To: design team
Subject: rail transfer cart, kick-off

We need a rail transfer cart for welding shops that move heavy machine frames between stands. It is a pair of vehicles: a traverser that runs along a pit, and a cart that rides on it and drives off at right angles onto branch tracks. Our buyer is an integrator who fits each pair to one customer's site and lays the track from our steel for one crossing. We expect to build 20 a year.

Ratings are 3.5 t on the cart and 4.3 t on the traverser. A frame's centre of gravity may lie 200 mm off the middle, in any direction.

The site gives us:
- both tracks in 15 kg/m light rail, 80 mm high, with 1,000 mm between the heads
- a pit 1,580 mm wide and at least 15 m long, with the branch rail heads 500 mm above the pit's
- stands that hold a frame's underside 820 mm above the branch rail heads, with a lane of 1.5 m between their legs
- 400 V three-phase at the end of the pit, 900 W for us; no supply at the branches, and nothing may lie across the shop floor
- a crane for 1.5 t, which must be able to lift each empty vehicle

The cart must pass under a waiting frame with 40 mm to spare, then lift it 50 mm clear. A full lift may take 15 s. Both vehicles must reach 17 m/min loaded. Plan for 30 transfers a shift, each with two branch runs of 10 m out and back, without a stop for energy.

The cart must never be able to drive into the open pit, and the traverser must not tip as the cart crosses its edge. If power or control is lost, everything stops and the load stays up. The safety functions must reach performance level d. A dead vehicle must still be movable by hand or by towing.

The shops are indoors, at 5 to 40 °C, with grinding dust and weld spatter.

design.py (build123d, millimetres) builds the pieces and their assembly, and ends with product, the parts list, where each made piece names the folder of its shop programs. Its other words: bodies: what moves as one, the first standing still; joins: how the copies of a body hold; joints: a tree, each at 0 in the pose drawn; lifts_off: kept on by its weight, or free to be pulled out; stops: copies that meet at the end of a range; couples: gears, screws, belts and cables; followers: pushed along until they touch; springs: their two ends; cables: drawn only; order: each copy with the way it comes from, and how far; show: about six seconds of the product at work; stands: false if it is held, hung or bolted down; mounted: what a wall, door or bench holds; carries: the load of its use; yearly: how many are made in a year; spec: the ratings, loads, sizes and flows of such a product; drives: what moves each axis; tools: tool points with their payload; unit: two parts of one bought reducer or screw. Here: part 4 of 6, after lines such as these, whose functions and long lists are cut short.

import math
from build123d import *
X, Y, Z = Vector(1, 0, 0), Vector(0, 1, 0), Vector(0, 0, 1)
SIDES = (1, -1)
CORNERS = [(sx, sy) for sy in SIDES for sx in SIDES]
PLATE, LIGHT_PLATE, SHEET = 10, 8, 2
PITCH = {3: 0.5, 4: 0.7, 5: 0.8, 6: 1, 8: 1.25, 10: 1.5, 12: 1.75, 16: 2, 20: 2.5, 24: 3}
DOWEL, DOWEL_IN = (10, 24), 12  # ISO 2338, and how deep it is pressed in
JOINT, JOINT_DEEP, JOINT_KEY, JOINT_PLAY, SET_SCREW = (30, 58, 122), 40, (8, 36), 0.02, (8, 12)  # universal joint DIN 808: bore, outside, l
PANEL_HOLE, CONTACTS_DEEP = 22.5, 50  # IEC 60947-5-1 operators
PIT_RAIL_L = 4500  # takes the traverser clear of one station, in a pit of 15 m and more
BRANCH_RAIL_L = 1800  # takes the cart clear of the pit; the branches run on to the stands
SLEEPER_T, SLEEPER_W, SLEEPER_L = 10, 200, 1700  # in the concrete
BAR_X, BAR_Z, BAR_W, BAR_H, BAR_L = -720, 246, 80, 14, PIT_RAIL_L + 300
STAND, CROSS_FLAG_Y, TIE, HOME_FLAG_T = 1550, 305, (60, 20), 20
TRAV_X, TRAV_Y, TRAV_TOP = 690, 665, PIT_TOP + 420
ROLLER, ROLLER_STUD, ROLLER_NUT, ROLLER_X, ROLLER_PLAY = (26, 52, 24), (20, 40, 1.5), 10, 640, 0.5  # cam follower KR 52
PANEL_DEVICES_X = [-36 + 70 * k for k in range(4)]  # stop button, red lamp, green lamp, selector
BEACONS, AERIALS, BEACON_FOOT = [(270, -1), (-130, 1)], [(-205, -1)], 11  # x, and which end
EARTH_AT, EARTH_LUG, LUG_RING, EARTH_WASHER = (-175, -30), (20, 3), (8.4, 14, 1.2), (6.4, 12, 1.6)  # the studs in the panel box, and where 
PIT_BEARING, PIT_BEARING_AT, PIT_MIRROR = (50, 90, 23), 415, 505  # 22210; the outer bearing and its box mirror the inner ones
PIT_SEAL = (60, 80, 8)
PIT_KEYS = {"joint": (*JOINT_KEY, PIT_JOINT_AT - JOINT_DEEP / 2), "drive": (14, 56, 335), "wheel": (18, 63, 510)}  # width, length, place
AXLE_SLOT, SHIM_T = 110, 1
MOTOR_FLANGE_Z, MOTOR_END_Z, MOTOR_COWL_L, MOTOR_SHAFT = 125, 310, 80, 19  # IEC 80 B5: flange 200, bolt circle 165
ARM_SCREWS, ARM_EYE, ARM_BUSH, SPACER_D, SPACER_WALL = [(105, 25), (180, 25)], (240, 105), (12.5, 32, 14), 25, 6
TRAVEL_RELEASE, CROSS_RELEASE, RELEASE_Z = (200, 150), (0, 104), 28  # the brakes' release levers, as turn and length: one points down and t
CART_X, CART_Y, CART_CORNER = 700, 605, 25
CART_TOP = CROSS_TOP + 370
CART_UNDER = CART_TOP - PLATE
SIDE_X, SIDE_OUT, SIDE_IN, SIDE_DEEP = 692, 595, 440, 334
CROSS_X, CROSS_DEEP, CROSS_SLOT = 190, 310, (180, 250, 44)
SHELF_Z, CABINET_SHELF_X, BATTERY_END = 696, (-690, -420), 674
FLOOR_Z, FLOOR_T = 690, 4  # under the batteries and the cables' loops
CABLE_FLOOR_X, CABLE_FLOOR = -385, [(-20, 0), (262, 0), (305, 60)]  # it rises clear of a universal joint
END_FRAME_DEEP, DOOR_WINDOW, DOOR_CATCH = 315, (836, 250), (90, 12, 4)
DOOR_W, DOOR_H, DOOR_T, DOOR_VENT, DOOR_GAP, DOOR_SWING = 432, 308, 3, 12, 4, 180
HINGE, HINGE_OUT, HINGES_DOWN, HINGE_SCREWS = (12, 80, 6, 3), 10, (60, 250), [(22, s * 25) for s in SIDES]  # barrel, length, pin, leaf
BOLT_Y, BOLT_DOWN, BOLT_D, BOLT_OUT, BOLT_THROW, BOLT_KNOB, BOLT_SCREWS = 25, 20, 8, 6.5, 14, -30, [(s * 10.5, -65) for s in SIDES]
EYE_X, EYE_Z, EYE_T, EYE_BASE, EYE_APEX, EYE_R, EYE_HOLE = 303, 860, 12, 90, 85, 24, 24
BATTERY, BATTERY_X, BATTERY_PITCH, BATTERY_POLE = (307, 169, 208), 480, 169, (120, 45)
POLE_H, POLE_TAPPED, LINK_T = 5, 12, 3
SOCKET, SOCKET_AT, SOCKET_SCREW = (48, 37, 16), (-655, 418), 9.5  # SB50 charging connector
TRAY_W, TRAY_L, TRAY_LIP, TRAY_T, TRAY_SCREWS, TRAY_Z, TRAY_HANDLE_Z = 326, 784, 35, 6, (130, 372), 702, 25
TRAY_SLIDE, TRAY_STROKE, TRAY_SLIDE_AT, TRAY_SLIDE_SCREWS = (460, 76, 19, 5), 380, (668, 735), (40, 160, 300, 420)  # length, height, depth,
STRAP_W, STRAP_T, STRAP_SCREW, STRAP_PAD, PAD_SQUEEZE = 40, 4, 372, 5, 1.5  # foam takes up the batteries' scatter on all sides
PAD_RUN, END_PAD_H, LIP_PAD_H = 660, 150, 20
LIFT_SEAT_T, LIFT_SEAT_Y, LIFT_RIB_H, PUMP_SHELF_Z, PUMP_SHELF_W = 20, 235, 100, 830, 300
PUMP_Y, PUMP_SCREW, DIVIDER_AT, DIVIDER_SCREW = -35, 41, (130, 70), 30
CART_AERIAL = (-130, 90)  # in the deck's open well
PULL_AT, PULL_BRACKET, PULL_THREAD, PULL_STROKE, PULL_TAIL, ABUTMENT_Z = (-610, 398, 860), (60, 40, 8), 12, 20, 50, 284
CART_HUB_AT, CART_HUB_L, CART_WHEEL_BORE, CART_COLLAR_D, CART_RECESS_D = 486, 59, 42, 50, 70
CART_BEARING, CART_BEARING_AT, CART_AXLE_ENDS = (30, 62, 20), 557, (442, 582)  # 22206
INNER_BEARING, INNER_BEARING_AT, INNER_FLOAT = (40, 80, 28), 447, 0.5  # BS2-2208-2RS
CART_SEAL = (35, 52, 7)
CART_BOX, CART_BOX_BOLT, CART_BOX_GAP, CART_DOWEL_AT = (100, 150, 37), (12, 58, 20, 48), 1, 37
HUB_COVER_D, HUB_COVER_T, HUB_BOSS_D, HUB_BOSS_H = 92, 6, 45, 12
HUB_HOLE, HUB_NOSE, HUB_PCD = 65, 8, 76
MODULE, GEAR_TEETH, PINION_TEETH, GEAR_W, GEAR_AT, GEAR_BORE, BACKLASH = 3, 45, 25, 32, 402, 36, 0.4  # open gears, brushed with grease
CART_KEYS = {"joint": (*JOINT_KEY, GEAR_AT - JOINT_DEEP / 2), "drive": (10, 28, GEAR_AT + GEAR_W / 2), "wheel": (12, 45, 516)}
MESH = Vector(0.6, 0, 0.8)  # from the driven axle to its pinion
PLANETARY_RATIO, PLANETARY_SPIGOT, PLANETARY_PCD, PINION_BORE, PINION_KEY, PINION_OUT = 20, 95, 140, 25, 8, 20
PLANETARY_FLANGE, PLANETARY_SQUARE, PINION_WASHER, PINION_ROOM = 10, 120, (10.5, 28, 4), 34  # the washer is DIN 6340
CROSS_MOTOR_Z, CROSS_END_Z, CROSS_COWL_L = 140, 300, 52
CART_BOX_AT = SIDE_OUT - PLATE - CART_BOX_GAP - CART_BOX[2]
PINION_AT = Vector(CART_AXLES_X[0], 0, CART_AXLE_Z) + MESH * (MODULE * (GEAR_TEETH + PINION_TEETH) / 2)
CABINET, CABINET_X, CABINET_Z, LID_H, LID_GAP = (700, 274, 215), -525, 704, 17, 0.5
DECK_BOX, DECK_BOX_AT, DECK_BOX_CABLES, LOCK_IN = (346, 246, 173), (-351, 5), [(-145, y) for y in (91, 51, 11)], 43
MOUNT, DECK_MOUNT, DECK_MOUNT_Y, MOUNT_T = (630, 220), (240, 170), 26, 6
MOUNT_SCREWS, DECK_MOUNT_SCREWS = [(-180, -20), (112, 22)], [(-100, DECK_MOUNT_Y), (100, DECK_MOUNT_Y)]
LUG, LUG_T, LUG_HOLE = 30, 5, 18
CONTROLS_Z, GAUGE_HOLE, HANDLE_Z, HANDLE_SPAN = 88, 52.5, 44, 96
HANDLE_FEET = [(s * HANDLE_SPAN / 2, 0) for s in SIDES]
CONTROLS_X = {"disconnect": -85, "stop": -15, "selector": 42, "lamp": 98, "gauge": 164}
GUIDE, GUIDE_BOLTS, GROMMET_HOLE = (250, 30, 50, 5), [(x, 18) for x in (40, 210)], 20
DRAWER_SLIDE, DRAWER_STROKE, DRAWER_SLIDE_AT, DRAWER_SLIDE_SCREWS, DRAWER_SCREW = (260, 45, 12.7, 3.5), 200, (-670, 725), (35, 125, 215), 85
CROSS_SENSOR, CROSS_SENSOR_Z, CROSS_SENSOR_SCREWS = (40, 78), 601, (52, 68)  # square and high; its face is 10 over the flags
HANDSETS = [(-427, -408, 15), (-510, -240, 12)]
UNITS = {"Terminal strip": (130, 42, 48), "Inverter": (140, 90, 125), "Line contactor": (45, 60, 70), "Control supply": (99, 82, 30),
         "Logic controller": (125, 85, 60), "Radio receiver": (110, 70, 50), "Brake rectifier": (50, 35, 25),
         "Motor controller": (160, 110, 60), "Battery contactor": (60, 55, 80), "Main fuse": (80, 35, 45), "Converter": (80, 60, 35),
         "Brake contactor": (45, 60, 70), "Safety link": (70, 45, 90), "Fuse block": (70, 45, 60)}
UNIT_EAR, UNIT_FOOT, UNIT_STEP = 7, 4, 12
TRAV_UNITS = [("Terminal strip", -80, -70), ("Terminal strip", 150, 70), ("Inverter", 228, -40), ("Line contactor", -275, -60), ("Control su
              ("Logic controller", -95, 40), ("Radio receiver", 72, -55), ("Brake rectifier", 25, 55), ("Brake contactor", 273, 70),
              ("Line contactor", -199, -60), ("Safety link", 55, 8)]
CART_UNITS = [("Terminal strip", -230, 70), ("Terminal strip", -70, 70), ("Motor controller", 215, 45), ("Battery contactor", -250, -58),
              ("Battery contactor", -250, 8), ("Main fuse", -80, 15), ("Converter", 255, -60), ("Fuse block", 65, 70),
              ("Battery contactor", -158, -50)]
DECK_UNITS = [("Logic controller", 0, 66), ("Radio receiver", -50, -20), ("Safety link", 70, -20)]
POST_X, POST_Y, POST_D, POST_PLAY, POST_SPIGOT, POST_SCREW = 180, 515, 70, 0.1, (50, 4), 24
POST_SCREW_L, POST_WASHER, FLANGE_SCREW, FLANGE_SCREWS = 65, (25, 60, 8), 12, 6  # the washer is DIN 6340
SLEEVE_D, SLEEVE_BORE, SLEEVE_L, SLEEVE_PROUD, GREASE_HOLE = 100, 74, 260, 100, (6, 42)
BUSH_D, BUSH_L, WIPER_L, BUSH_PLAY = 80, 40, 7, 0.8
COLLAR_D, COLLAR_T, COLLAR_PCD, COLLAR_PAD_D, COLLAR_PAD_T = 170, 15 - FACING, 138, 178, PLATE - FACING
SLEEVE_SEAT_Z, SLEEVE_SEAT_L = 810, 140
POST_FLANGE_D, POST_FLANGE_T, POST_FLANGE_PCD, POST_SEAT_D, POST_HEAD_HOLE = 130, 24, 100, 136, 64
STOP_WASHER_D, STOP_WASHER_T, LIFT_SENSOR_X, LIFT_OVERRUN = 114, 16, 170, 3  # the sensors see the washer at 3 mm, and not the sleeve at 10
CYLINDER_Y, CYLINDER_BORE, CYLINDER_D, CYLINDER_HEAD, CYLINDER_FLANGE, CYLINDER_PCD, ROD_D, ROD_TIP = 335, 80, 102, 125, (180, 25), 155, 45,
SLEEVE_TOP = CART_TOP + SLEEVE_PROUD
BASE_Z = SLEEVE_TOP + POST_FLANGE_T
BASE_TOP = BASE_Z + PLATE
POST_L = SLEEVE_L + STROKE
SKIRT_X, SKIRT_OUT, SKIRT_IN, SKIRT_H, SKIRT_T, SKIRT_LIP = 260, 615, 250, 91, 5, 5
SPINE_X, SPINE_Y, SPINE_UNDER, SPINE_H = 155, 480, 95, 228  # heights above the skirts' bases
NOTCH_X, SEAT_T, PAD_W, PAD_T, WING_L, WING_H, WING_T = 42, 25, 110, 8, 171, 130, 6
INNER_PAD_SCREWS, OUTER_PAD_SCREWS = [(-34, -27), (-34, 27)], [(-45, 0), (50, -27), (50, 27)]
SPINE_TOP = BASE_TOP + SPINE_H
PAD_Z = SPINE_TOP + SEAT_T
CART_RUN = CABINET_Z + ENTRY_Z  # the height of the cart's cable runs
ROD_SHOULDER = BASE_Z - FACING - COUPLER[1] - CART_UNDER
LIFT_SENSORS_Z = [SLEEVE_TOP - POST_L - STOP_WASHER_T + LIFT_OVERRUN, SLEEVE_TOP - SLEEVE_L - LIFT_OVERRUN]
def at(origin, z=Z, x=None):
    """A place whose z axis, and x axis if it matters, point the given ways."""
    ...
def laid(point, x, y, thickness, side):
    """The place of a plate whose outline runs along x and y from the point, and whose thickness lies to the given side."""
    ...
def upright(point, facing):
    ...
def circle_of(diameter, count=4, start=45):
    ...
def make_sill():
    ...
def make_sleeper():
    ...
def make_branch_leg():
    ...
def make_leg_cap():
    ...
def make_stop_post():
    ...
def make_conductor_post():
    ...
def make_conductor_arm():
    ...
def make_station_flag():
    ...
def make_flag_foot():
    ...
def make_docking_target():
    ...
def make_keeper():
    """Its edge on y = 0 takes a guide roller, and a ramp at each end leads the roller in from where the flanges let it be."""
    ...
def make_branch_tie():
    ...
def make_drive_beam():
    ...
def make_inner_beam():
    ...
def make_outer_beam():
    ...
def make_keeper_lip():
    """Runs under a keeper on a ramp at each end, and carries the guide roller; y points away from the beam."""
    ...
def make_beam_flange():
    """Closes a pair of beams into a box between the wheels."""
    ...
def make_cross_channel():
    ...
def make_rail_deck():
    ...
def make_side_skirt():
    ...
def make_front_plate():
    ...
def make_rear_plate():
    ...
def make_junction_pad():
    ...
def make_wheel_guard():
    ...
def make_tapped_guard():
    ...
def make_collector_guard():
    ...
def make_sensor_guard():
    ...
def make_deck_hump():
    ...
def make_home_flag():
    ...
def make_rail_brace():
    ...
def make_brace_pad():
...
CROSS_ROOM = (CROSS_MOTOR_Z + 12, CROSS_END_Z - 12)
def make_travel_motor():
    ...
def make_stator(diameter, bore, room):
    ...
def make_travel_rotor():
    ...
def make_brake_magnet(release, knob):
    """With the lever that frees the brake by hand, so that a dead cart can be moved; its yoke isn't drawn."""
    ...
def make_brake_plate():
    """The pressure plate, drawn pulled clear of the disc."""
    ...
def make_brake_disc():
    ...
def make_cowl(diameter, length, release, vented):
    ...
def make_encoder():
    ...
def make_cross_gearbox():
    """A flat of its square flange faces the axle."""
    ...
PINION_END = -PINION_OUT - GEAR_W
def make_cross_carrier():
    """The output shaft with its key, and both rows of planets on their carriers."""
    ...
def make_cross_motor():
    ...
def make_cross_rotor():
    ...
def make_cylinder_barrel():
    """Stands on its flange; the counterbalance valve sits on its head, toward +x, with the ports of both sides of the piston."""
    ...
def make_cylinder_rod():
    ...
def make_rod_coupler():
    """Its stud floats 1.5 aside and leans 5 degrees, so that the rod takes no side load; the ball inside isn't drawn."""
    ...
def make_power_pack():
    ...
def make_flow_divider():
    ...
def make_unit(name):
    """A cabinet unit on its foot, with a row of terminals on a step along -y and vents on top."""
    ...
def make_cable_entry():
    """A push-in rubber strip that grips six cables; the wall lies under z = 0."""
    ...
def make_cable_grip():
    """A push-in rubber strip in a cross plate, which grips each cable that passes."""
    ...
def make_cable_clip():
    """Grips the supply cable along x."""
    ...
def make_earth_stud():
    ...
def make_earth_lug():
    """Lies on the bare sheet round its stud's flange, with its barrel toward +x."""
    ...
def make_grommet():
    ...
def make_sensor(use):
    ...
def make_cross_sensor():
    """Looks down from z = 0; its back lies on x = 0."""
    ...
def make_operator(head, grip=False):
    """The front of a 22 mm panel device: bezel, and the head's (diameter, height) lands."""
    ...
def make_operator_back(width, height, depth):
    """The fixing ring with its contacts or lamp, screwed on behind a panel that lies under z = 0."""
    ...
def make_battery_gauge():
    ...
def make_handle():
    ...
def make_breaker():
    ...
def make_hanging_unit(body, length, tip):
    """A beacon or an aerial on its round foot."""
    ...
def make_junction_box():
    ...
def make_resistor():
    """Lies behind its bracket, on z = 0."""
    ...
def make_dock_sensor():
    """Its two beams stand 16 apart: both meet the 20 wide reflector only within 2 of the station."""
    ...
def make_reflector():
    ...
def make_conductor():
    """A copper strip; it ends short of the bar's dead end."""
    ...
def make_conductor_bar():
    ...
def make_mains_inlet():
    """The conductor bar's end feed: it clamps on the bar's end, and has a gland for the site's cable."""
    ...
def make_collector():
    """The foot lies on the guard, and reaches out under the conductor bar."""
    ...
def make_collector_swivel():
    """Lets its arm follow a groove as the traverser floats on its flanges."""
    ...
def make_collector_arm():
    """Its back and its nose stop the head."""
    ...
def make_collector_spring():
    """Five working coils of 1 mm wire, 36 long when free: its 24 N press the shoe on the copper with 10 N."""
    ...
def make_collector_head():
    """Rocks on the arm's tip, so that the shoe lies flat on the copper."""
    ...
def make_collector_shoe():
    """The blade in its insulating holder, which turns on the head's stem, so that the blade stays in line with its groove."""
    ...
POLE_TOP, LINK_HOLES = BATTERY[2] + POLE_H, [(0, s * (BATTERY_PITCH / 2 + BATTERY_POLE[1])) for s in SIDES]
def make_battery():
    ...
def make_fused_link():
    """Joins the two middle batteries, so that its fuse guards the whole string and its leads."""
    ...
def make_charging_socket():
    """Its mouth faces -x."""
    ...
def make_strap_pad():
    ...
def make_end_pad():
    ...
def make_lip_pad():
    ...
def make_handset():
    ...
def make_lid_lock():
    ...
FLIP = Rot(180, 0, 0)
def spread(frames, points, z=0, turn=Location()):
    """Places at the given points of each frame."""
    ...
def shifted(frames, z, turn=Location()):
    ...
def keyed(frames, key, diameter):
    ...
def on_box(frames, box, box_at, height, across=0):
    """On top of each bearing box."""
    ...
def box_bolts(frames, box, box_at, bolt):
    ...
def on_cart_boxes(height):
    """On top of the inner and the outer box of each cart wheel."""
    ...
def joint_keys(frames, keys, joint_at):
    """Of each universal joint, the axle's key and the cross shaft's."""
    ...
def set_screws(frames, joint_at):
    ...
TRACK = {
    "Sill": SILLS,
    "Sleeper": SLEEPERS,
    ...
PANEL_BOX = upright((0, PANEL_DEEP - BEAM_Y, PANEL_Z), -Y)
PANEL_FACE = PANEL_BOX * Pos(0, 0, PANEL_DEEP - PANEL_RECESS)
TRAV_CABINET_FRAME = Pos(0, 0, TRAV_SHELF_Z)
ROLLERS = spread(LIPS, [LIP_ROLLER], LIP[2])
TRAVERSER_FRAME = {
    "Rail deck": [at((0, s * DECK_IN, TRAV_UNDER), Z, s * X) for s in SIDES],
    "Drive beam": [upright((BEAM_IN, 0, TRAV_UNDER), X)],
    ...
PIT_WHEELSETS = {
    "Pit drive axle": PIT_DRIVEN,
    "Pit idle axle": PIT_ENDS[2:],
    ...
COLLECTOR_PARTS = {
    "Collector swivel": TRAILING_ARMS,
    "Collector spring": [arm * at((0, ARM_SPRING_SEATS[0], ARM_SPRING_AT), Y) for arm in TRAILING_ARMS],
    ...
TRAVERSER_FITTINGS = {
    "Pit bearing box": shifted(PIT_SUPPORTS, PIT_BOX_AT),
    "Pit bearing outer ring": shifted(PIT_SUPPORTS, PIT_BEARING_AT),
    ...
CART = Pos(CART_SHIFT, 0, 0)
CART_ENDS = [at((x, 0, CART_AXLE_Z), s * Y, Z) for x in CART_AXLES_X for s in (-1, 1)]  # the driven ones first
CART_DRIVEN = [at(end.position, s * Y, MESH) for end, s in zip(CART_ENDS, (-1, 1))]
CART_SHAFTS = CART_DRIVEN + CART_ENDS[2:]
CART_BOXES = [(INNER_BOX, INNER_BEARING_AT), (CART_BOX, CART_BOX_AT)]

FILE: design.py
CROSS_MOTOR = at(PINION_AT - Y * (GEAR_AT - PINION_OUT), Y, Z)
CROSS_SHAFT = at(CROSS_MOTOR.position, Y, MESH)
SLEEVES = [at((x, y, SLEEVE_TOP - SLEEVE_L), Z, Y * math.copysign(1, y)) for x, y in POSTS]
CYLINDERS = [at((0, s * CYLINDER_Y, CART_UNDER), Z, -s * Y) for s in SIDES]
TRAY = Pos(BATTERY_X, 0, TRAY_Z)
BATTERIES = [TRAY * Location((0, (k - 1.5) * BATTERY_PITCH, TRAY_T), (0, 0, 180 * k)) for k in range(4)]
LINK = TRAY * Pos(BATTERY_POLE[0], 0, TRAY_T + POLE_TOP)
TRAY_HANDLE = TRAY * at((TRAY_W / 2, 0, TRAY_HANDLE_Z), X, Y)
TRAY_SLIDES = [at((TRAY_SLIDE_AT[0], s * TRAY_SLIDE_Y, TRAY_SLIDE_AT[1]), -s * Y, X) for s in SIDES]
DRAWER_SLIDES = [at((DRAWER_SLIDE_AT[0], s * GUIDE_Y, DRAWER_SLIDE_AT[1]), -s * Y, -X) for s in SIDES]
HINGES = [at((DOOR_FACE + DOOR_T + HINGE_OUT, s * DOOR_EDGE, CART_UNDER - down), s * Z, X) for s in SIDES for down in HINGES_DOWN]
PULL = at(PULL_AT, -X)
DOOR_BOLTS = [upright((DOOR_FACE + DOOR_T, s * BOLT_Y, CART_UNDER - BOLT_DOWN), X) for s in SIDES]

CART_FRAME = {
    "Cart deck": [Pos(0, 0, CART_UNDER)],
    "Drive plate": [laid((0, -SIDE_IN, CART_UNDER), X, Z, PLATE, -Y)],
    "Inner plate": [laid((0, SIDE_IN, CART_UNDER), X, Z, PLATE, Y)],
    "Side plate": [laid((0, s * SIDE_OUT, CART_UNDER), X, Z, PLATE, -s * Y) for s in SIDES],
    "End cap": [upright((PLATE - SIDE_X, s * SIDE_BOX_Y, CART_UNDER - SIDE_DEEP / 2), -X) for s in SIDES],
    "Hinge cap": [laid((SIDE_X, s * SIDE_BOX_Y, CART_UNDER - SIDE_DEEP / 2), s * Y, Z, PLATE, -X) for s in SIDES],
    "Cross plate": [upright((s * CROSS_X, 0, CART_UNDER), s * X) for s in SIDES],
    "Lift seat": [at((0, s * CYLINDER_Y, CART_UNDER - LIFT_SEAT_T), Z, s * X) for s in SIDES],
    "Lift rib": [upright((0, s * LIFT_SEAT_Y, CART_UNDER - LIFT_SEAT_T - LIFT_RIB_H / 2), s * Y) for s in SIDES],
    "Pump shelf": [Pos(0, 0, PUMP_SHELF_Z - LIGHT_PLATE)],
    "Sleeve seat": [at((sx * POST_X, sy * SIDE_BOX_Y, SLEEVE_SEAT_Z), Z, sy * X) for sx, sy in CORNERS],
    "Cart bearing seat": on_box(CART_ENDS, CART_BOX, CART_BOX_AT, SHIM_T, SIDE_BOX_Y - CART_BOX_MIDDLES[1]),
    "Motor plate": [at(CROSS_MOTOR.position, -Y, X)],
    "Release bracket": spread([PULL], [(SIDE_IN - PULL_BRACKET[0] / 2 - PULL_AT[1], 0)], -PULL_BRACKET[2]),
    "Cabinet shelf": [Pos(0, 0, SHELF_Z - LIGHT_PLATE)],
    "Cable floor": [Pos(CABLE_FLOOR_X + CABLE_FLOOR_L / 2, 0, FLOOR_Z)],
    "Battery shelf": [Pos((BATTERY_END + CROSS_X + PLATE) / 2, 0, FLOOR_Z)],
    "Slide bar": spread(TRAY_SLIDES, [(-TRAY_SLIDE[0] / 2, 0)], 0, Rot(0, 180, 0)),
    "Bolt catch": [upright((CART_X - DOOR_CATCH[2], 0, CART_UNDER - DOOR_CATCH[1] / 2), X)],
    "Collar pad": [Pos(*p, CART_TOP) for p in POSTS],
    "Door frame": [upright((BATTERY_END, 0, CART_UNDER), X)],
    "Lifting eye": [laid((sx * (EYE_X - EYE_T / 2), sy * SIDE_OUT, EYE_Z), sy * Y, Z, EYE_T, sx * X) for sx, sy in CORNERS],
}

CART_WHEELSETS = {
    "Cart drive axle": CART_DRIVEN,
    "Cart idle axle": CART_SHAFTS[2:],
    "Cart wheel": shifted(CART_SHAFTS, CART_HUB_AT),
    "Cart wheel key": keyed(CART_SHAFTS, CART_KEYS["wheel"], CART_WHEEL_BORE),
    "Cart bearing inner ring": shifted(CART_SHAFTS, CART_BEARING_AT),
    "Circlip": shifted(CART_SHAFTS, CART_BEARING_AT + CART_BEARING[2]),
    "Inboard bearing inner ring": shifted(CART_SHAFTS, INNER_BEARING_AT),
    "Inboard circlip": shifted(CART_SHAFTS, INNER_BEARING_AT, FLIP),
    "Cart cross shaft": CART_DRIVEN[:1],
    "Cart joint": shifted(CART_DRIVEN, GEAR_AT),
    "Cart joint key": joint_keys(CART_DRIVEN, CART_KEYS, GEAR_AT),
    "Cart joint screw, thread lock": set_screws(CART_DRIVEN, GEAR_AT),
    "Gear key": keyed(CART_SHAFTS[:1], CART_KEYS["drive"], GEAR_BORE),
    "Axle gear": shifted(CART_SHAFTS[:1], GEAR_AT),
    "Pinion": shifted([CROSS_SHAFT], PINION_END),
    "Pinion washer": shifted([CROSS_SHAFT], PINION_END, FLIP),
    "Pinion screw, thread lock": shifted([CROSS_SHAFT], PINION_END - PINION_WASHER[2], FLIP),
    "Cross planet carrier": [CROSS_SHAFT],
    "Cross rotor": [CROSS_MOTOR],
    "Cross brake disc": shifted([CROSS_MOTOR], CROSS_END_Z),
}

CART_FITTINGS = {
    "Cart bearing box": shifted(CART_ENDS, CART_BOX_AT),
    "Cart bearing outer ring": shifted(CART_ENDS, CART_BEARING_AT),
    "Cart box seal": shifted(CART_ENDS, CART_BOX_AT),
    "Cart inner box": shifted(CART_ENDS, INNER_BEARING_AT),
    "Inboard bearing outer ring": shifted(CART_ENDS, INNER_BEARING_AT),
    "Cart dowel": spread(on_cart_boxes(-DOWEL_IN), [(CART_DOWEL_AT, 0)]),
    "Cart shim": on_cart_boxes(0),
    "Cart box bolt": [bolt for end in CART_ENDS for box in CART_BOXES for bolt in box_bolts([end], *box, CART_BOX_BOLT)],
    "Bearing cap": shifted(CART_ENDS, CART_BEARING_AT + CART_BEARING[2]),
    "Hub cover": shifted(CART_ENDS, SIDE_OUT),
    "Hub screw": spread(CART_ENDS, circle_of(HUB_PCD), SIDE_OUT + HUB_COVER_T),
    "Cross gearbox": [CROSS_SHAFT],
    "Cross motor frame": [CROSS_MOTOR],
    "Cross stator": [CROSS_MOTOR],
    "Cross brake plate": shifted([CROSS_MOTOR], CROSS_END_Z),
    "Cross brake magnet": shifted([CROSS_MOTOR], CROSS_END_Z),
    "Cross brake cover": shifted([CROSS_MOTOR], CROSS_END_Z),
    "Cross encoder": shifted([CROSS_MOTOR], CROSS_END_Z + CROSS_COWL_L),
    "Gearmotor screw": spread([CROSS_SHAFT], circle_of(PLANETARY_PCD), PLANETARY_FLANGE),
    "Release bush": [PULL],
    "Guide sleeve": SLEEVES,
    "Sleeve collar": [Pos(*p, CART_TOP + COLLAR_PAD_T) for p in POSTS],
    "Collar screw": spread([Pos(*p) for p in POSTS], circle_of(COLLAR_PCD), CART_TOP + COLLAR_PAD_T + COLLAR_T),
    "Guide bush": [sleeve * place for sleeve in SLEEVES for place in (Pos(0, 0, BUSH_L) * FLIP, Pos(0, 0, SLEEVE_L - WIPER_L - BUSH_L))],
    "Wiper": shifted(SLEEVES, SLEEVE_L - WIPER_L),
    "Oiler": [sleeve * at((SLEEVE_D / 2 - 0.2, 0, SLEEVE_L - SLEEVE_PROUD + GREASE_HOLE[1]), X) for sleeve in SLEEVES],
    "Cylinder barrel": CYLINDERS,
    "Cylinder screw": spread(CYLINDERS, circle_of(CYLINDER_PCD), CYLINDER_FLANGE[1]),
    "Power pack": [Pos(0, PUMP_Y, PUMP_SHELF_Z)],
    "Flow divider": [Pos(*DIVIDER_AT, PUMP_SHELF_Z)],
    "Pump screw": spread([Location()], PUMP_SCREWS + DIVIDER_SCREWS, PUMP_SHELF_Z - LIGHT_PLATE, FLIP),
    "Cart aerial": [at((*CART_AERIAL, PUMP_SHELF_Z), Z, Y)],
    "Aerial screw": spread([Location()], AERIAL_SCREWS, PUMP_SHELF_Z + BEACON_FOOT),
    "Cable grip": [upright((s * (CROSS_X + PLATE), CROSS_SLOT[0], CART_RUN), s * X) for s in SIDES],
    "Charging socket": [Pos(*SOCKET_AT, SHELF_Z)],
    "Socket screw": spread([Location()], SOCKET_SCREWS, SHELF_Z + SOCKET[2]),
    "Lift sensor": [at((LIFT_SENSOR_X, -SIDE_IN, z), Y) for z in LIFT_SENSORS_Z],
    "Cross sensor": [Pos(CROSS_X, CROSS_FLAG_Y, CROSS_SENSOR_Z)],
    "Cross sensor screw": [at((CROSS_X - CROSS_SENSOR[0] + 8, CROSS_FLAG_Y, CROSS_SENSOR_Z + z), -X) for z in CROSS_SENSOR_SCREWS],
    "Tray slide": TRAY_SLIDES,
    "Tray slide screw": spread(TRAY_SLIDES, [(-x, 0) for x in TRAY_SLIDE_SCREWS], TRAY_SLIDE[3]),
    "Hinge leaf": HINGES,
    "Hinge screw, thread lock": [hinge * at((0, y, z), X) for hinge in HINGES for y, z in HINGE_SCREWS],
    "Cabinet guide": GUIDES,
    "Guide screw": spread(GUIDES, GUIDE_BOLTS, -LIGHT_PLATE, FLIP),
    "Drawer slide": DRAWER_SLIDES,
    "Drawer slide screw": spread(DRAWER_SLIDES, [(-x, 0) for x in DRAWER_SLIDE_SCREWS], DRAWER_SLIDE[3]),
    "Deck box": [DECK_BOX_FRAME],
    "Lock lug": [DECK_BOX_FRAME * at((LUG / 2, SHEET - DECK_BOX[1] / 2, DECK_BOX[2]), -Z, -X)],
    "Grommet": spread([DECK_BOX_FRAME], DECK_BOX_CABLES),
    "Deck mounting plate": shifted([DECK_BOX_FRAME], SHEET),
    "Deck box screw": spread([DECK_BOX_FRAME], DECK_MOUNT_SCREWS, SHEET + MOUNT_T),
    "Deck box lid": [DECK_BOX_FRAME * at((0, 0, DECK_BOX[2] + SHEET), -Z, -X)],
    "Lid lock": spread([DECK_BOX_FRAME], [LOCK], DECK_BOX[2] + SHEET),
    "Handset": [Location((x, y, CART_TOP), (0, 0, turn)) for x, y, turn in HANDSETS],
}

BATTERY_TRAY = {
    "Far tray rail": TRAY_SLIDES[:1],
    "Near tray rail": TRAY_SLIDES[1:],
    "Battery tray": [TRAY],
    "Tray handle": [TRAY_HANDLE],
    "Tray handle screw": spread([TRAY_HANDLE], HANDLE_FEET, -TRAY_T, FLIP),
    "Battery": BATTERIES,
    "Fused link": [LINK],
    "Pole screw": spread([LINK], LINK_HOLES, LINK_T),
    "Battery strap": shifted([TRAY], TRAY_T),
    "Strap pad": shifted([TRAY], TRAY_T + STRAP_UNDER - STRAP_PAD),
    "End pad": [TRAY * upright((0, s * (STRAP_SIDE - STRAP_T / 2), TRAY_T + BATTERY[2] / 2), -s * Y) for s in SIDES],
    "Lip pad": [TRAY * upright((s * (TRAY_W / 2 - TRAY_T), 0, TRAY_LIP - LIP_PAD_H / 2), -s * X) for s in SIDES],
    "Strap screw, thread lock": spread([TRAY], STRAP_HOLES, TRAY_T + STRAP_T),
    "Tray screw": spread([TRAY], TRAY_HOLES, TRAY_T),
}

DOORS = {
    "Battery door": [laid((DOOR_FACE, s * DOOR_EDGE, CART_UNDER), s * Y, Z, DOOR_T, X) for s in SIDES],
    "Hinge knuckle": HINGES,
    "Bolt case": DOOR_BOLTS,
    "Bolt screw, thread lock": spread(DOOR_BOLTS, BOLT_SCREWS, 2),
}

DRAWER = {
    "Drawer rail": DRAWER_SLIDES,
    "Cart cabinet": [CART_CABINET_FRAME],
    "Drawer screw, thread lock": shifted([CART_CABINET_FRAME * hole for hole in DRAWER_HOLES], -SHEET, FLIP),
    "Cart mounting plate": shifted([CART_CABINET_FRAME], SHEET),
    "Mounting screw": spread([CART_CABINET_FRAME], MOUNT_SCREWS, 0, FLIP),
    "Drawer handle": [CART_CABINET_FRAME * cabinet_front(0, HANDLE_Z)],
    "Handle screw": spread([CART_CABINET_FRAME * cabinet_front(0, HANDLE_Z)], HANDLE_FEET, -SHEET, FLIP),
}

WING_RUN = WING_SLOPE.normalized() * (WING_SLOPE.length + WING_CUTS[0] - WING_CUTS[1]) / 2
INNER_PADS, OUTER_PADS = ([at((sx * x, sy * PAD_Y, PAD_Z), Z, sx * X) for sx, sy in CORNERS] for x in (INNER_PAD_X, OUTER_PAD_X))
POST_TOPS = [Pos(*p, SLEEVE_TOP) for p in POSTS]

CRADLE_FRAME = {
    "Skirt base": [at((0, s * CYLINDER_Y, BASE_Z), Z, s * X) for s in SIDES],
    "Spine side": [upright((s * (SPINE_X - PLATE), 0, BASE_TOP), s * X) for s in SIDES],
    "Rod boss": [Pos(0, s * CYLINDER_Y, BASE_TOP) for s in SIDES],
    "Head rib": [upright((0, s * (CYLINDER_Y - PLATE / 2), BASE_TOP), s * Y) for s in SIDES],
    "Skirt back": [upright((0, s * SKIRT_IN, BASE_TOP), s * Y) for s in SIDES],
    "Spine bottom": [Pos(0, 0, BASE_TOP + SPINE_UNDER)],
    "Head plate": [upright((0, s * HEAD_IN, BASE_TOP), s * Y) for s in SIDES],
    "Spine top": [Pos(0, 0, SPINE_TOP - PLATE)],
    "Skirt front": [laid((0, s * SKIRT_FOOT_Y, BASE_TOP), X, Vector(0, s * FRONT_SLOPE.Y, SKIRT_H), SKIRT_T, Z) for s in SIDES],
    "Skirt side": [laid((sx * SKIRT_FOOT_X, sy * SKIRT_IN, BASE_TOP), sy * Y, Vector(sx * SIDE_SLOPE.X, 0, SKIRT_H), SKIRT_T, Z) for sx, sy in CORNERS],
    "Pad seat": [laid((sx * INNER_PAD_X, sy * (PAD_Y - PLATE / 2), SPINE_TOP), sx * X, sy * Y, SEAT_T, Z) for sx, sy in CORNERS],
    "Wing bar": shifted(OUTER_PADS, -SEAT_T),
    "Wing gusset": [laid((sx * SPINE_X, sy * PAD_Y + s * WING_W / 2, SPINE_TOP), sx * X, Z, LIGHT_PLATE, s * Y) for sx, sy in CORNERS for s in SIDES],
    "Wing web": [laid((sx * (SPINE_X + WING_RUN.X), sy * PAD_Y, SPINE_TOP - WING_H + WING_RUN.Z), Vector(sx * WING_RUN.X, 0, WING_RUN.Z), Y, WING_T, Z) for sx, sy in CORNERS],
}

CRADLE_FITTINGS = {
    "Inner pad": INNER_PADS,
    "Outer pad": OUTER_PADS,
    "Pad screw": spread(INNER_PADS, INNER_PAD_SCREWS, PAD_T) + spread(OUTER_PADS, OUTER_PAD_SCREWS, PAD_T),
    "Post": shifted(POST_TOPS, -POST_L),
    "Post flange": POST_TOPS,
    "Post washer": shifted(POST_TOPS, POST_FLANGE_T),
    "Post screw, thread lock": shifted(POST_TOPS, POST_FLANGE_T + POST_WASHER[2]),
    "Flange screw": spread(POST_TOPS, FLANGE_HOLES, FLANGE_SCREW_SEAT, FLIP),
    "Stop washer": shifted(POST_TOPS, -POST_L - STOP_WASHER_T),
    "Stop screw, thread lock": shifted(POST_TOPS, -POST_L - STOP_WASHER_T, FLIP),
    "Cylinder rod": CYLINDERS,
    "Rod coupler": shifted(CYLINDERS, ROD_SHOULDER),
}

# What both carts have: the traverser's copies come first
CABINETS = [TRAV_CABINET_FRAME, CART * CART_CABINET_FRAME]
FITTED = list(zip([*CABINETS, CART * DECK_BOX_FRAME], (TRAV_UNITS, CART_UNITS, DECK_UNITS)))
ON_PANEL = spread([PANEL_FACE], [(x, 0) for x in PANEL_DEVICES_X])
ON_CABINET = {name: CABINETS[1] * cabinet_front(x, CONTROLS_Z) for name, x in CONTROLS_X.items()}
OPERATORS = {"Stop button": [ON_PANEL[0], ON_CABINET["stop"]], "Red lamp": [ON_PANEL[1]], "Green lamp": [ON_PANEL[2], ON_CABINET["lamp"]],
             "Selector": [ON_PANEL[3], ON_CABINET["selector"]], "Battery disconnect": [ON_CABINET["disconnect"]]}

ELECTRICS = {
    "Traverser cabinet": CABINETS[:1],
    "Traverser mounting plate": shifted(CABINETS[:1], SHEET),
    "Lid lug": [frame * at((s * (CABINET[0] / 2 - SHEET), s * LUG / 2, CABINET[2]), -Z, -s * Y) for frame in CABINETS for s in SIDES],
    "Cabinet lid": shifted(CABINETS, CABINET[2] + SHEET, FLIP),
    "Lid screw": spread(CABINETS, LID_SCREWS, CABINET[2] + SHEET),
    "Cabinet screw": spread(CABINETS[:1], MOUNT_SCREWS, -LIGHT_PLATE, FLIP),
    "Cable entry": [frame * place for frame, units in FITTED for place in entries(units)],
    **{name: [frame * Pos(x, y, SHEET + MOUNT_T) for frame, units in FITTED for unit, x, y in units if unit == name] for name in UNITS},
    "Unit screw": [place for frame, units in FITTED for place in spread([frame], unit_screws(units), SHEET + MOUNT_T + UNIT_FOOT)],
    **OPERATORS,
    **{f"{name} block": places for name, places in OPERATORS.items()},
    "Battery gauge": [ON_CABINET["gauge"]],
    "Gauge ring": shifted([ON_CABINET["gauge"]], -SHEET, FLIP),
}

# Protective earth, in the order of EARTHED
EARTHED = ["Panel box-1", "Control panel-1", "Traverser cabinet-1", "Sleeper-1"]
EARTHS = [PANEL_BOX * at((*EARTH_AT, SHEET), Z, Y), PANEL_FACE * at((*EARTH_AT, -SHEET), -Z, Y),
          TRAV_CABINET_FRAME * at((-(CABINET[0] + MOUNT[0]) / 4, -100, SHEET), Z, Y), at((BAR_X, PIT_RAIL_L / 2 + 70, SLEEPER_T), Z, Y)]
EARTHING = {"Earth stud": EARTHS, "Earth lug": EARTHS, "Earth washer": shifted(EARTHS, LUG_RING[2]), "Earth nut": shifted(EARTHS, LUG_RING[2] + EARTH_WASHER[2])}

ON_CART = {**CART_FRAME, **CART_WHEELSETS, **CART_FITTINGS, **BATTERY_TRAY, **DOORS, "Door bolt": DOOR_BOLTS, "Release handle": [PULL], **DRAWER, **CRADLE_FRAME, **CRADLE_FITTINGS}
PLACES = {**TRACK, **TRAVERSER_FRAME, **PIT_WHEELSETS, **TRAVERSER_FITTINGS, "Guide roller": shifted(ROLLERS, ROLLER_FACE), **COLLECTOR_PARTS, **ELECTRICS, **EARTHING}
PLACES |= {name: [CART * place for place in places] for name, places in ON_CART.items()}

SCREWS = {
    "Clip screw": ("ISO4017", 10, 25), "Conductor screw": ("ISO4762", 6, 12), "Pit cover screw": ("ISO4762", 8, 25), "Pit box bolt": ("ISO4762", 16, 100),
    "Torque arm screw": ("ISO4762", 10, 20), "Torque bolt": ("ISO4762", 12, 80), "Hump screw, thread lock": ("ISO4017", 8, 16), "Junction screw": ("ISO4762", 5, 12),
    "Beacon screw": ("ISO4762", 4, 16), "Resistor screw": ("ISO4762", 6, 16), "Docking sensor screw": ("ISO4762", 6, 20), "Collector screw": ("ISO4762", 6, 16),
    "Panel screw": ("ISO7380", 6, 10), "Breaker screw": ("ISO4762", 4, 10), "Pinion screw, thread lock": ("ISO4762", 10, 20), "Cart box bolt": ("ISO4762", 12, 70),
    "Gearmotor screw": ("ISO4762", 10, 25), "Collar screw": ("ISO10642", 10, 30), "Cylinder screw": ("ISO4762", 12, 40),
    "Pump screw": ("ISO4762", 8, 20), "Strap screw, thread lock": ("ISO7380", 6, 10), "Tray screw": ("ISO4762", 6, 12), "Hinge screw, thread lock": ("ISO7380", 5, 12),
    "Handle screw": ("ISO4762", 4, 8), "Deck box screw": ("ISO4762", 8, 16), "Pad screw": ("ISO10642", 8, 20), "Post screw, thread lock": ("ISO4762", POST_SCREW, POST_SCREW_L),
    "Flange screw": ("ISO4762", FLANGE_SCREW, 25), "Stop screw, thread lock": ("ISO4762", 12, 35), "Lid screw": ("ISO7380", 5, 8), "Cabinet screw": ("ISO4762", 6, 16),
    "Unit screw": ("ISO4762", 4, 8), "Buffer screw": ("ISO4017", 10, 70), "Cable clip screw": ("ISO4762", 6, 10), "Hub screw": ("ISO10642", 4, 12),
    "Aerial screw": ("ISO4762", 4, 16), "Socket screw": ("ISO4762", 3, 20), "Pole screw": ("ISO4017", 8, 12), "Bolt screw, thread lock": ("ISO7380", 4, 5),
    "Pit joint screw, thread lock": ("ISO4026", *SET_SCREW), "Cart joint screw, thread lock": ("ISO4026", *SET_SCREW), "Cross sensor screw": ("ISO4762", 5, 40),
    "Tray slide screw": ("ISO10642", 6, 16), "Tray handle screw": ("ISO10642", 4, 12), "Guide screw": ("ISO4762", 6, 16), "Drawer slide screw": ("ISO10642", 5, 8),
    "Drawer screw, thread lock": ("ISO7380", 5, 6), "Mounting screw": ("ISO7380", 6, 8), "Upright screw": ("ISO4017", 8, 16), "Guard screw": ("ISO4017", 8, 12),
}


def copies(name, piece):
    return [place * piece for place in PLACES[name]]


def screws(name):
    return copies(name, make_screw(*SCREWS[name]))


if __name__ == "__main__":
    assembly = Compound(children=[
        *copies("Sill", make_sill()),  # Sill
        *copies("Sleeper", make_sleeper()),  # Sleeper
        *copies("Branch leg", make_branch_leg()),  # Branch leg
        *copies("Leg cap", make_leg_cap()),  # Leg cap
        *copies("Stop post", make_stop_post()),  # Stop post
        *copies("Conductor post", make_conductor_post()),  # Conductor post
        *copies("Conductor arm", make_conductor_arm()),  # Conductor arm
        *copies("Keeper", make_keeper()),  # Keeper
        *copies("Branch tie", make_branch_tie()),  # Branch tie
        *copies("Flag foot", make_flag_foot()),  # Flag foot
        *copies("Station flag", make_station_flag()),  # Station flag
        *copies("Docking target", make_docking_target()),  # Docking target
        *copies("Reflector", make_reflector()),  # Reflector
        *copies("Pit rail", make_rail(PIT_RAIL_L)),  # Pit rail
        *copies("Branch rail", make_rail(BRANCH_RAIL_L)),  # Branch rail
        *copies("Rail clip", make_rail_clip()),  # Rail clip
        *screws("Clip screw"),  # Clip screw
        *copies("Buffer", make_buffer()),  # Buffer
        *screws("Buffer screw"),  # Buffer screw
        *copies("Conductor bar", make_conductor_bar()),  # Conductor bar
        *copies("Conductor", make_conductor()),  # Conductor
        *copies("Mains inlet", make_mains_inlet()),  # Mains inlet
        *screws("Conductor screw"),  # Conductor screw
        *copies("Rail deck", make_rail_deck()),  # Rail deck
        *copies("Drive beam", make_drive_beam()),  # Drive beam
        *copies("Inner beam", make_inner_beam()),  # Inner beam
        *copies("Outer beam", make_outer_beam()),  # Outer beam
        *copies("Beam flange", make_beam_flange()),  # Beam flange
        *copies("Cross channel", make_cross_channel()),  # Cross channel
        *copies("Side skirt", make_side_skirt()),  # Side skirt
        *copies("Front plate", make_front_plate()),  # Front plate
        *copies("Rear plate", make_rear_plate()),  # Rear plate
        *copies("Wheel guard", make_wheel_guard()),  # Wheel guard
        *copies("Tapped guard", make_tapped_guard()),  # Tapped guard
        *screws("Guard screw"),  # Guard screw
        *copies("Sensor guard", make_sensor_guard()),  # Sensor guard
        *copies("Collector guard", make_collector_guard()),  # Collector guard
        *copies("Pit bearing seat", make_pit_bearing_seat()),  # Pit bearing seat
        *copies("Keeper lip", make_keeper_lip()),  # Keeper lip
        *copies("Roller stud", make_roller_stud()),  # Roller stud
        *copies("Guide roller", make_ring(*ROLLER, 1)),  # Guide roller
        *copies("Roller nut, thread lock", make_nut(ROLLER_STUD[0], ROLLER_NUT)),  # Roller nut, thread lock
        *copies("Traverser shelf", make_traverser_shelf()),  # Traverser shelf
        *copies("Deck rail", make_rail(2 * TRAV_X)),  # Deck rail
        *copies("Brace pad", make_brace_pad()),  # Brace pad
        *copies("Rail brace", make_rail_brace()),  # Rail brace
        *copies("Traverser eye", make_traverser_eye()),  # Traverser eye
        *copies("Panel box", make_panel_box()),  # Panel box
        *copies("Panel post", make_panel_post()),  # Panel post
        *copies("Sensor upright", make_sensor_upright()),  # Sensor upright
        *copies("Left upright", make_left_upright()),  # Left upright
        *screws("Upright screw"),  # Upright screw
        *copies("Sensor bar", make_sensor_bar()),  # Sensor bar
        *copies("Beacon bracket", make_beacon_bracket()),  # Beacon bracket
        *copies("Resistor bracket", make_resistor_bracket()),  # Resistor bracket
        *copies("Junction pad", make_junction_pad()),  # Junction pad
        *copies("Pit drive axle", make_pit_drive_axle()),  # Pit drive axle
        *copies("Pit idle axle", make_pit_idle_axle()),  # Pit idle axle
        *copies("Pit cross shaft", make_pit_cross_shaft()),  # Pit cross shaft
        *copies("Pit joint", make_universal_joint()),  # Pit joint
        *screws("Pit joint screw, thread lock"),  # Pit joint screw, thread lock
        *copies("Pit wheel", make_pit_wheel()),  # Pit wheel
        *copies("Pit wheel key", make_key(*PIT_KEYS["wheel"][:2])),  # Pit wheel key
        *copies("Pit joint key", make_key(*JOINT_KEY)),  # Pit joint key
        *copies("Pit drive key", make_key(*PIT_KEYS["drive"][:2])),  # Pit drive key
        *copies("Pit bearing inner ring", make_bearing_inner(PIT_BEARING)),  # Pit bearing inner ring
        *copies("Spacer sleeve", make_spacer_sleeve()),  # Spacer sleeve
        *copies("Clamp collar", make_clamp_collar()),  # Clamp collar
        *copies("Travel output wheel", make_travel_output()),  # Travel output wheel
        *copies("Travel layshaft", make_travel_layshaft()),  # Travel layshaft
        *copies("Travel rotor", make_travel_rotor()),  # Travel rotor
        *copies("Travel brake disc", make_brake_disc()),  # Travel brake disc
        *copies("Pit bearing box", make_pit_bearing_box()),  # Pit bearing box
        *copies("Pit bearing outer ring", make_bearing_outer(PIT_BEARING)),  # Pit bearing outer ring
        *copies("Pit box seal", make_seal(*PIT_SEAL)),  # Pit box seal
        *copies("Pit bearing cover", make_pit_bearing_cover()),  # Pit bearing cover
        *copies("Pit cover seal", make_seal(*PIT_SEAL)),  # Pit cover seal
        *copies("Pit cover cap", make_bearing_cap(*PIT_SEAL[1:])),  # Pit cover cap
        *screws("Pit cover screw"),  # Pit cover screw
        *copies("Grease nipple", make_grease_nipple()),  # Grease nipple
        *copies("Pit dowel", make_dowel()),  # Pit dowel
        *copies("Pit shim", make_pit_shim()),  # Pit shim
        *screws("Pit box bolt"),  # Pit box bolt
        *copies("Travel gearbox", make_travel_gearbox()),  # Travel gearbox
        *copies("Travel motor frame", make_travel_motor()),  # Travel motor frame
        *copies("Travel stator", make_stator(122, 75, MOTOR_ROOM)),  # Travel stator
        *copies("Travel brake plate", make_brake_plate()),  # Travel brake plate
        *copies("Travel brake magnet", make_brake_magnet(TRAVEL_RELEASE, (9, 24))),  # Travel brake magnet
        *copies("Travel fan cowl", make_cowl(140, MOTOR_COWL_L, TRAVEL_RELEASE, True)),  # Travel fan cowl
        *copies("Travel encoder", make_encoder()),  # Travel encoder
        *copies("Torque arm", make_torque_arm()),  # Torque arm
        *screws("Torque arm screw"),  # Torque arm screw
        *copies("Torque bush", make_ring(*ARM_BUSH)),  # Torque bush
        *copies("Torque spacer", make_torque_spacer()),  # Torque spacer
        *screws("Torque bolt"),  # Torque bolt
        *copies("Deck hump", make_deck_hump()),  # Deck hump
        *copies("Home flag", make_home_flag()),  # Home flag
        *screws("Hump screw, thread lock"),  # Hump screw, thread lock
        *copies("Parking sensor", make_sensor("parking")),  # Parking sensor
        *copies("Station sensor", make_sensor("station")),  # Station sensor
        *copies("Junction box", make_junction_box()),  # Junction box
        *screws("Junction screw"),  # Junction screw
        *copies("Beacon", make_hanging_unit(72, 110, 12)),  # Beacon
        *copies("Aerial", make_hanging_unit(48, 135, 22)),  # Aerial
        *screws("Beacon screw"),  # Beacon screw
        *copies("Braking resistor", make_resistor()),  # Braking resistor
        *screws("Resistor screw"),  # Resistor screw
        *copies("Docking sensor", make_dock_sensor()),  # Docking sensor
        *screws("Docking sensor screw"),  # Docking sensor screw
        *copies("Collector", make_collector()),  # Collector
        *copies("Collector swivel", make_collector_swivel()),  # Collector swivel
        *copies("Collector spring", make_collector_spring()),  # Collector spring
        *copies("Collector arm", make_collector_arm()),  # Collector arm
        *copies("Collector head", make_collector_head()),  # Collector head
        *copies("Collector shoe", make_collector_shoe()),  # Collector shoe
        *screws("Collector screw"),  # Collector screw
        *copies("Cable clip", make_cable_clip()),  # Cable clip
        *screws("Cable clip screw"),  # Cable clip screw
        *copies("Panel entry", make_cable_entry()),  # Panel entry
        *copies("Control panel", make_control_panel()),  # Control panel
        *screws("Panel screw"),  # Panel screw
        *copies("Breaker", make_breaker()),  # Breaker
        *screws("Breaker screw"),  # Breaker screw
        *copies("Traverser cabinet", make_traverser_cabinet()),  # Traverser cabinet
        *copies("Traverser mounting plate", make_traverser_mounting_plate()),  # Traverser mounting plate
        *copies("Lid lug", make_lid_lug()),  # Lid lug
        *copies("Cabinet lid", make_cabinet_lid()),  # Cabinet lid
        *screws("Lid screw"),  # Lid screw
        *screws("Cabinet screw"),  # Cabinet screw
        *copies("Cable entry", make_cable_entry()),  # Cable entry
        *copies("Terminal strip", make_unit("Terminal strip")),  # Terminal strip
        *copies("Inverter", make_unit("Inverter")),  # Inverter
        *copies("Line contactor", make_unit("Line contactor")),  # Line contactor
        *copies("Control supply", make_unit("Control supply")),  # Control supply
        *copies("Logic controller", make_unit("Logic controller")),  # Logic controller
        *copies("Radio receiver", make_unit("Radio receiver")),  # Radio receiver
        *copies("Brake rectifier", make_unit("Brake rectifier")),  # Brake rectifier
        *copies("Motor controller", make_unit("Motor controller")),  # Motor controller
        *copies("Battery contactor", make_unit("Battery contactor")),  # Battery contactor
        *copies("Main fuse", make_unit("Main fuse")),  # Main fuse
        *copies("Converter", make_unit("Converter")),  # Converter
        *copies("Brake contactor", make_unit("Brake contactor")),  # Brake contactor
        *copies("Safety link", make_unit("Safety link")),  # Safety link
        *copies("Fuse block", make_unit("Fuse block")),  # Fuse block
        *screws("Unit screw"),  # Unit screw
        *copies("Stop button", make_operator([(22, 12), (32, 24)])),  # Stop button
        *copies("Red lamp", make_operator([(24, 13)])),  # Red lamp
        *copies("Green lamp", make_operator([(24, 13)])),  # Green lamp
        *copies("Selector", make_operator([(26, 12)], grip=True)),  # Selector
        *copies("Battery disconnect", make_operator([(18, 22), (55, 42)])),  # Battery disconnect
        *copies("Stop button block", make_operator_back(30, 40, CONTACTS_DEEP)),  # Stop button block
        *copies("Red lamp block", make_operator_back(30, 40, CONTACTS_DEEP)),  # Red lamp block
        *copies("Green lamp block", make_operator_back(30, 40, CONTACTS_DEEP)),  # Green lamp block
        *copies("Selector block", make_operator_back(30, 40, CONTACTS_DEEP)),  # Selector block
        *copies("Battery disconnect block", make_operator_back(56, 70, 75)),  # Battery disconnect block
        *copies("Battery gauge", make_battery_gauge()),  # Battery gauge
        *copies("Gauge ring", make_ring(52, 64, 8)),  # Gauge ring
        *copies("Earth stud", make_earth_stud()),  # Earth stud
        *copies("Earth lug", make_earth_lug()),  # Earth lug
        *copies("Earth washer", make_ring(*EARTH_WASHER, 0)),  # Earth washer
        *copies("Earth nut", make_nut(6, 5.2)),  # Earth nut
        *copies("Cart deck", make_cart_deck()),  # Cart deck
        *copies("Drive plate", make_drive_plate()),  # Drive plate
        *copies("Inner plate", make_inner_plate()),  # Inner plate
        *copies("Side plate", make_side_plate()),  # Side plate
        *copies("End cap", make_end_cap()),  # End cap
        *copies("Hinge cap", make_hinge_cap()),  # Hinge cap
        *copies("Cross plate", make_cross_plate()),  # Cross plate
        *copies("Lift seat", make_lift_seat()),  # Lift seat
        *copies("Lift rib", make_lift_rib()),  # Lift rib
        *copies("Pump shelf", make_pump_shelf()),  # Pump shelf
        *copies("Sleeve seat", make_sleeve_seat()),  # Sleeve seat
        *copies("Cart bearing seat", make_cart_bearing_seat()),  # Cart bearing seat
        *copies("Motor plate", make_motor_plate()),  # Motor plate
        *copies("Cabinet shelf", make_cabinet_shelf()),  # Cabinet shelf
        *copies("Cable floor", make_cable_floor()),  # Cable floor
        *copies("Cabinet guide", make_cabinet_guide()),  # Cabinet guide
        *screws("Guide screw"),  # Guide screw
        *copies("Drawer slide", make_slide(DRAWER_SLIDE, DRAWER_STROKE, DRAWER_SLIDE_SCREWS, 5)),  # Drawer slide
        *screws("Drawer slide screw"),  # Drawer slide screw
        *copies("Drawer rail", make_drawer_rail()),  # Drawer rail
        *copies("Battery shelf", make_battery_shelf()),  # Battery shelf
        *copies("Slide bar", make_slide_bar()),  # Slide bar
        *copies("Bolt catch", make_bolt_catch()),  # Bolt catch
        *copies("Collar pad", make_collar_pad()),  # Collar pad
        *copies("Door frame", make_door_frame()),  # Door frame
        *copies("Lifting eye", make_lifting_eye()),  # Lifting eye
        *copies("Cart drive axle", make_cart_drive_axle()),  # Cart drive axle
        *copies("Cart idle axle", make_cart_idle_axle()),  # Cart idle axle
        *copies("Cart cross shaft", make_cart_cross_shaft()),  # Cart cross shaft
        *copies("Cart joint", make_universal_joint()),  # Cart joint
        *screws("Cart joint screw, thread lock"),  # Cart joint screw, thread lock
        *copies("Cart wheel", make_cart_wheel()),  # Cart wheel
        *copies("Cart wheel key", make_key(*CART_KEYS["wheel"][:2])),  # Cart wheel key
        *copies("Cart joint key", make_key(*JOINT_KEY)),  # Cart joint key
        *copies("Gear key", make_key(*CART_KEYS["drive"][:2])),  # Gear key
        *copies("Axle gear", make_axle_gear()),  # Axle gear
        *copies("Cart bearing inner ring", make_bearing_inner(CART_BEARING)),  # Cart bearing inner ring
        *copies("Circlip", make_circlip(CART_BEARING[0])),  # Circlip
        *copies("Inboard bearing inner ring", make_bearing_inner(INNER_BEARING)),  # Inboard bearing inner ring
        *copies("Inboard circlip", make_circlip(INNER_BEARING[0])),  # Inboard circlip
        *copies("Pinion", make_pinion()),  # Pinion
        *copies("Pinion washer", make_ring(*PINION_WASHER)),  # Pinion washer
        *screws("Pinion screw, thread lock"),  # Pinion screw, thread lock
        *copies("Cross planet carrier", make_cross_carrier()),  # Cross planet carrier
        *copies("Cross rotor", make_cross_rotor()),  # Cross rotor
        *copies("Cross brake disc", make_brake_disc()),  # Cross brake disc
        *copies("Cart bearing box", make_cart_bearing_box()),  # Cart bearing box
        *copies("Cart bearing outer ring", make_bearing_outer(CART_BEARING)),  # Cart bearing outer ring
        *copies("Cart box seal", make_seal(*CART_SEAL)),  # Cart box seal
        *copies("Cart inner box", make_cart_inner_box()),  # Cart inner box
        *copies("Inboard bearing outer ring", make_bearing_outer(INNER_BEARING)),  # Inboard bearing outer ring
        *copies("Cart dowel", make_dowel()),  # Cart dowel
        *copies("Cart shim", make_cart_shim()),  # Cart shim
        *screws("Cart box bolt"),  # Cart box bolt
        *copies("Bearing cap", make_bearing_cap(CART_BEARING[1], CART_SEAL[2])),  # Bearing cap
        *copies("Hub cover", make_hub_cover()),  # Hub cover
        *screws("Hub screw"),  # Hub screw
        *copies("Cross gearbox", make_cross_gearbox()),  # Cross gearbox
        *copies("Cross motor frame", make_cross_motor()),  # Cross motor frame
        *copies("Cross stator", make_stator(100, 62, CROSS_ROOM)),  # Cross stator
        *copies("Cross brake plate", make_brake_plate()),  # Cross brake plate
        *copies("Cross brake magnet", make_brake_magnet(CROSS_RELEASE, (6, 12))),  # Cross brake magnet
        *copies("Cross brake cover", make_cowl(110, CROSS_COWL_L, CROSS_RELEASE, False)),  # Cross brake cover
        *copies("Cross encoder", make_encoder()),  # Cross encoder
        *screws("Gearmotor screw"),  # Gearmotor screw
        *copies("Release bracket", make_release_bracket()),  # Release bracket
        *copies("Release bush", make_release_bush()),  # Release bush
        *copies("Release handle", make_release_handle()),  # Release handle
        *copies("Guide sleeve", make_guide_sleeve()),  # Guide sleeve
        *copies("Sleeve collar", make_sleeve_collar()),  # Sleeve collar
        *screws("Collar screw"),  # Collar screw
        *copies("Guide bush", make_guide_bush()),  # Guide bush
        *copies("Wiper", make_seal(POST_D - POST_PLAY, BUSH_D, WIPER_L)),  # Wiper
        *copies("Oiler", make_oiler()),  # Oiler
        *copies("Cylinder barrel", make_cylinder_barrel()),  # Cylinder barrel
        *screws("Cylinder screw"),  # Cylinder screw
        *copies("Power pack", make_power_pack()),  # Power pack
        *copies("Flow divider", make_flow_divider()),  # Flow divider
        *screws("Pump screw"),  # Pump screw
        *copies("Cart aerial", make_hanging_unit(48, 135, 22)),  # Cart aerial
        *screws("Aerial screw"),  # Aerial screw
        *copies("Cable grip", make_cable_grip()),  # Cable grip
        *copies("Charging socket", make_charging_socket()),  # Charging socket
        *screws("Socket screw"),  # Socket screw
        *copies("Lift sensor", make_sensor("lift")),  # Lift sensor
        *copies("Cross sensor", make_cross_sensor()),  # Cross sensor
        *screws("Cross sensor screw"),  # Cross sensor screw
        *copies("Tray slide", make_slide(TRAY_SLIDE, TRAY_STROKE, TRAY_SLIDE_SCREWS, 6)),  # Tray slide
        *screws("Tray slide screw"),  # Tray slide screw
        *copies("Far tray rail", make_tray_rail(1)),  # Far tray rail
        *copies("Near tray rail", make_tray_rail(-1)),  # Near tray rail
        *copies("Battery tray", make_battery_tray()),  # Battery tray
        *copies("Tray handle", make_handle()),  # Tray handle
        *screws("Tray handle screw"),  # Tray handle screw
        *copies("Battery", make_battery()),  # Battery
        *copies("Fused link", make_fused_link()),  # Fused link
        *screws("Pole screw"),  # Pole screw
        *copies("Battery strap", make_battery_strap()),  # Battery strap
        *copies("Strap pad", make_strap_pad()),  # Strap pad
        *copies("End pad", make_end_pad()),  # End pad
        *copies("Lip pad", make_lip_pad()),  # Lip pad
        *screws("Strap screw, thread lock"),  # Strap screw, thread lock
        *screws("Tray screw"),  # Tray screw
        *copies("Battery door", make_battery_door()),  # Battery door
        *copies("Hinge leaf", make_hinge_leaf()),  # Hinge leaf
        *copies("Hinge knuckle", make_hinge_knuckle()),  # Hinge knuckle
        *screws("Hinge screw, thread lock"),  # Hinge screw, thread lock
        *copies("Bolt case", make_bolt_case()),  # Bolt case
        *copies("Door bolt", make_door_bolt()),  # Door bolt
        *screws("Bolt screw, thread lock"),  # Bolt screw, thread lock
        *copies("Cart cabinet", make_cart_cabinet()),  # Cart cabinet
        *screws("Drawer screw, thread lock"),  # Drawer screw, thread lock
        *copies("Cart mounting plate", make_cart_mounting_plate()),  # Cart mounting plate
        *screws("Mounting screw"),  # Mounting screw
        *copies("Drawer handle", make_handle()),  # Drawer handle
        *screws("Handle screw"),  # Handle screw
        *copies("Deck box", make_deck_box()),  # Deck box
        *copies("Lock lug", make_lock_lug()),  # Lock lug
        *copies("Grommet", make_grommet()),  # Grommet
        *copies("Deck mounting plate", make_deck_mounting_plate()),  # Deck mounting plate
        *screws("Deck box screw"),  # Deck box screw
        *copies("Deck box lid", make_deck_box_lid()),  # Deck box lid
        *copies("Lid lock", make_lid_lock()),  # Lid lock
        *copies("Handset", make_handset()),  # Handset
        *copies("Skirt base", make_skirt_base()),  # Skirt base
        *copies("Spine side", make_spine_side()),  # Spine side
        *copies("Rod boss", make_rod_boss()),  # Rod boss
        *copies("Head rib", make_head_rib()),  # Head rib
        *copies("Skirt back", make_skirt_back()),  # Skirt back
        *copies("Spine bottom", make_spine_bottom()),  # Spine bottom
        *copies("Head plate", make_head_plate()),  # Head plate
        *copies("Spine top", make_spine_top()),  # Spine top
        *copies("Skirt front", make_skirt_front()),  # Skirt front
        *copies("Skirt side", make_skirt_side()),  # Skirt side
        *copies("Pad seat", make_pad_seat()),  # Pad seat
        *copies("Wing bar", make_wing_bar()),  # Wing bar
        *copies("Wing gusset", make_wing_gusset()),  # Wing gusset
        *copies("Wing web", make_wing_web()),  # Wing web
        *copies("Inner pad", make_inner_pad()),  # Inner pad
        *copies("Outer pad", make_outer_pad()),  # Outer pad
        *screws("Pad screw"),  # Pad screw
        *copies("Post", make_post()),  # Post
        *copies("Post flange", make_post_flange()),  # Post flange
        *copies("Post washer", make_ring(*POST_WASHER)),  # Post washer
        *screws("Post screw, thread lock"),  # Post screw, thread lock
        *screws("Flange screw"),  # Flange screw
        *copies("Stop washer", make_stop_washer()),  # Stop washer
        *screws("Stop screw, thread lock"),  # Stop screw, thread lock
        *copies("Cylinder rod", make_cylinder_rod()),  # Cylinder rod
        *copies("Rod coupler", make_rod_coupler()),  # Rod coupler
    ])


# ================================================================ the pieces

def every(*names):
    return [f"{name}-{k + 1}" for name in names for k in range(len(PLACES[name]))]


def share(name, k, parts=4):
    """The k-th of equal shares of a piece's copies."""
    count = len(PLACES[name]) // parts
    return every(name)[k * count:(k + 1) * count]


def place_of(copy):
    name, number = copy.rsplit("-", 1)
    return PLACES[name][int(number) - 1]


def made(material, finish, *names):
    return {name: {"folder": name.lower().replace(" ", "_"), "material": material, "finish": finish} for name in names}


def bought(title, finish, material, threads=(), **grams):
    """The parts of one bought unit; underscores stand for the spaces in their names."""
    listed = {"threads": list(threads)} if threads else {}
    return {name.replace("_", " "): {"bought": title, "finish": finish, "material": material, "grams": g, **listed} for name, g in grams.items()}

def thread(d, points, start, end, male=False, pitch=None):
    return [{"male": male, "d": d, "pitch": pitch or PITCH[d], "from": [*p, start], "to": [*p, end]} for p in points]


MIDDLE = [(0, 0)]
S235, DC01, ALLOY, NBR, PA6, ALUMINIUM = "mild steel S235", "steel DC01", "alloy steel 42CrMo4", "rubber NBR", "PA6", "aluminium 6061-T6"
YELLOW, GREY, RUST, DARK, BLACK, RED = "#e9c51c paint", "#c9cbc8 paint", "#5a4a40 paint", "blackened steel", "black plastic", "#d8281e plastic"
RAIL, RAIL_GRAMS = "light rail GB/T 11264 15 kg/m", 15.2  # in the grade Q235, which welds
TRAVEL_UNIT = "shaft-mounted helical gearbox 55:1 with brake motor 400 V 0.75 kW 1400 rpm, brake 8 N m with hand release and switch, encoder"
CROSS_UNIT = "planetary gearbox 20:1 with brushless motor 48 V 1 kW 1500 rpm, brake 8 N m with hand release and switch, encoder"
BAR_UNIT, COLLECTOR_UNIT = "four-pole conductor bar 400 V 50 A", "four-pole current collector 400 V 25 A, each shoe swivelling on its own sprung arm"
ROLLER_UNIT, PULL_UNIT = "sealed cam follower KR 52 PP, 52 x 24, stud M20 x 1.5", "twist-lock pull handle M12, stroke 20, with Bowden cable"
CYLINDER_UNIT = "double-acting flanged hydraulic cylinder 80/45 x 125, 160 bar, with vented counterbalance valve 75 bar, pilot ratio 4.5:1"
TRAY_SLIDE_UNIT = f"telescopic ball slide 76 x 19 x {TRAY_SLIDE[0]} with ledge, 220 kg a pair, end stop, lock-in and lock-out"
DRAWER_SLIDE_UNIT = f"telescopic ball slide 45 x 12.7 x {DRAWER_SLIDE[0]}, 45 kg a pair, end stop, lock-in and lock-out"
HINGE_UNIT, BOLT_UNIT = "cranked 180 degree cabinet hinge 80, one leaf to weld on", "spring door bolt 8 x 90"
JOINT_UNIT = "needle-bearing universal joint DIN 808, bore 30 with keyways, 58 x 122, with boot"
JOINT_THREADS = [{"male": False, "d": SET_SCREW[0], "pitch": PITCH[SET_SCREW[0]], "from": [-JOINT[1] / 2, 0, screw.position.Z], "to": [-JOINT[0] / 2, 0, screw.position.Z]} for screw in SET_SCREWS]
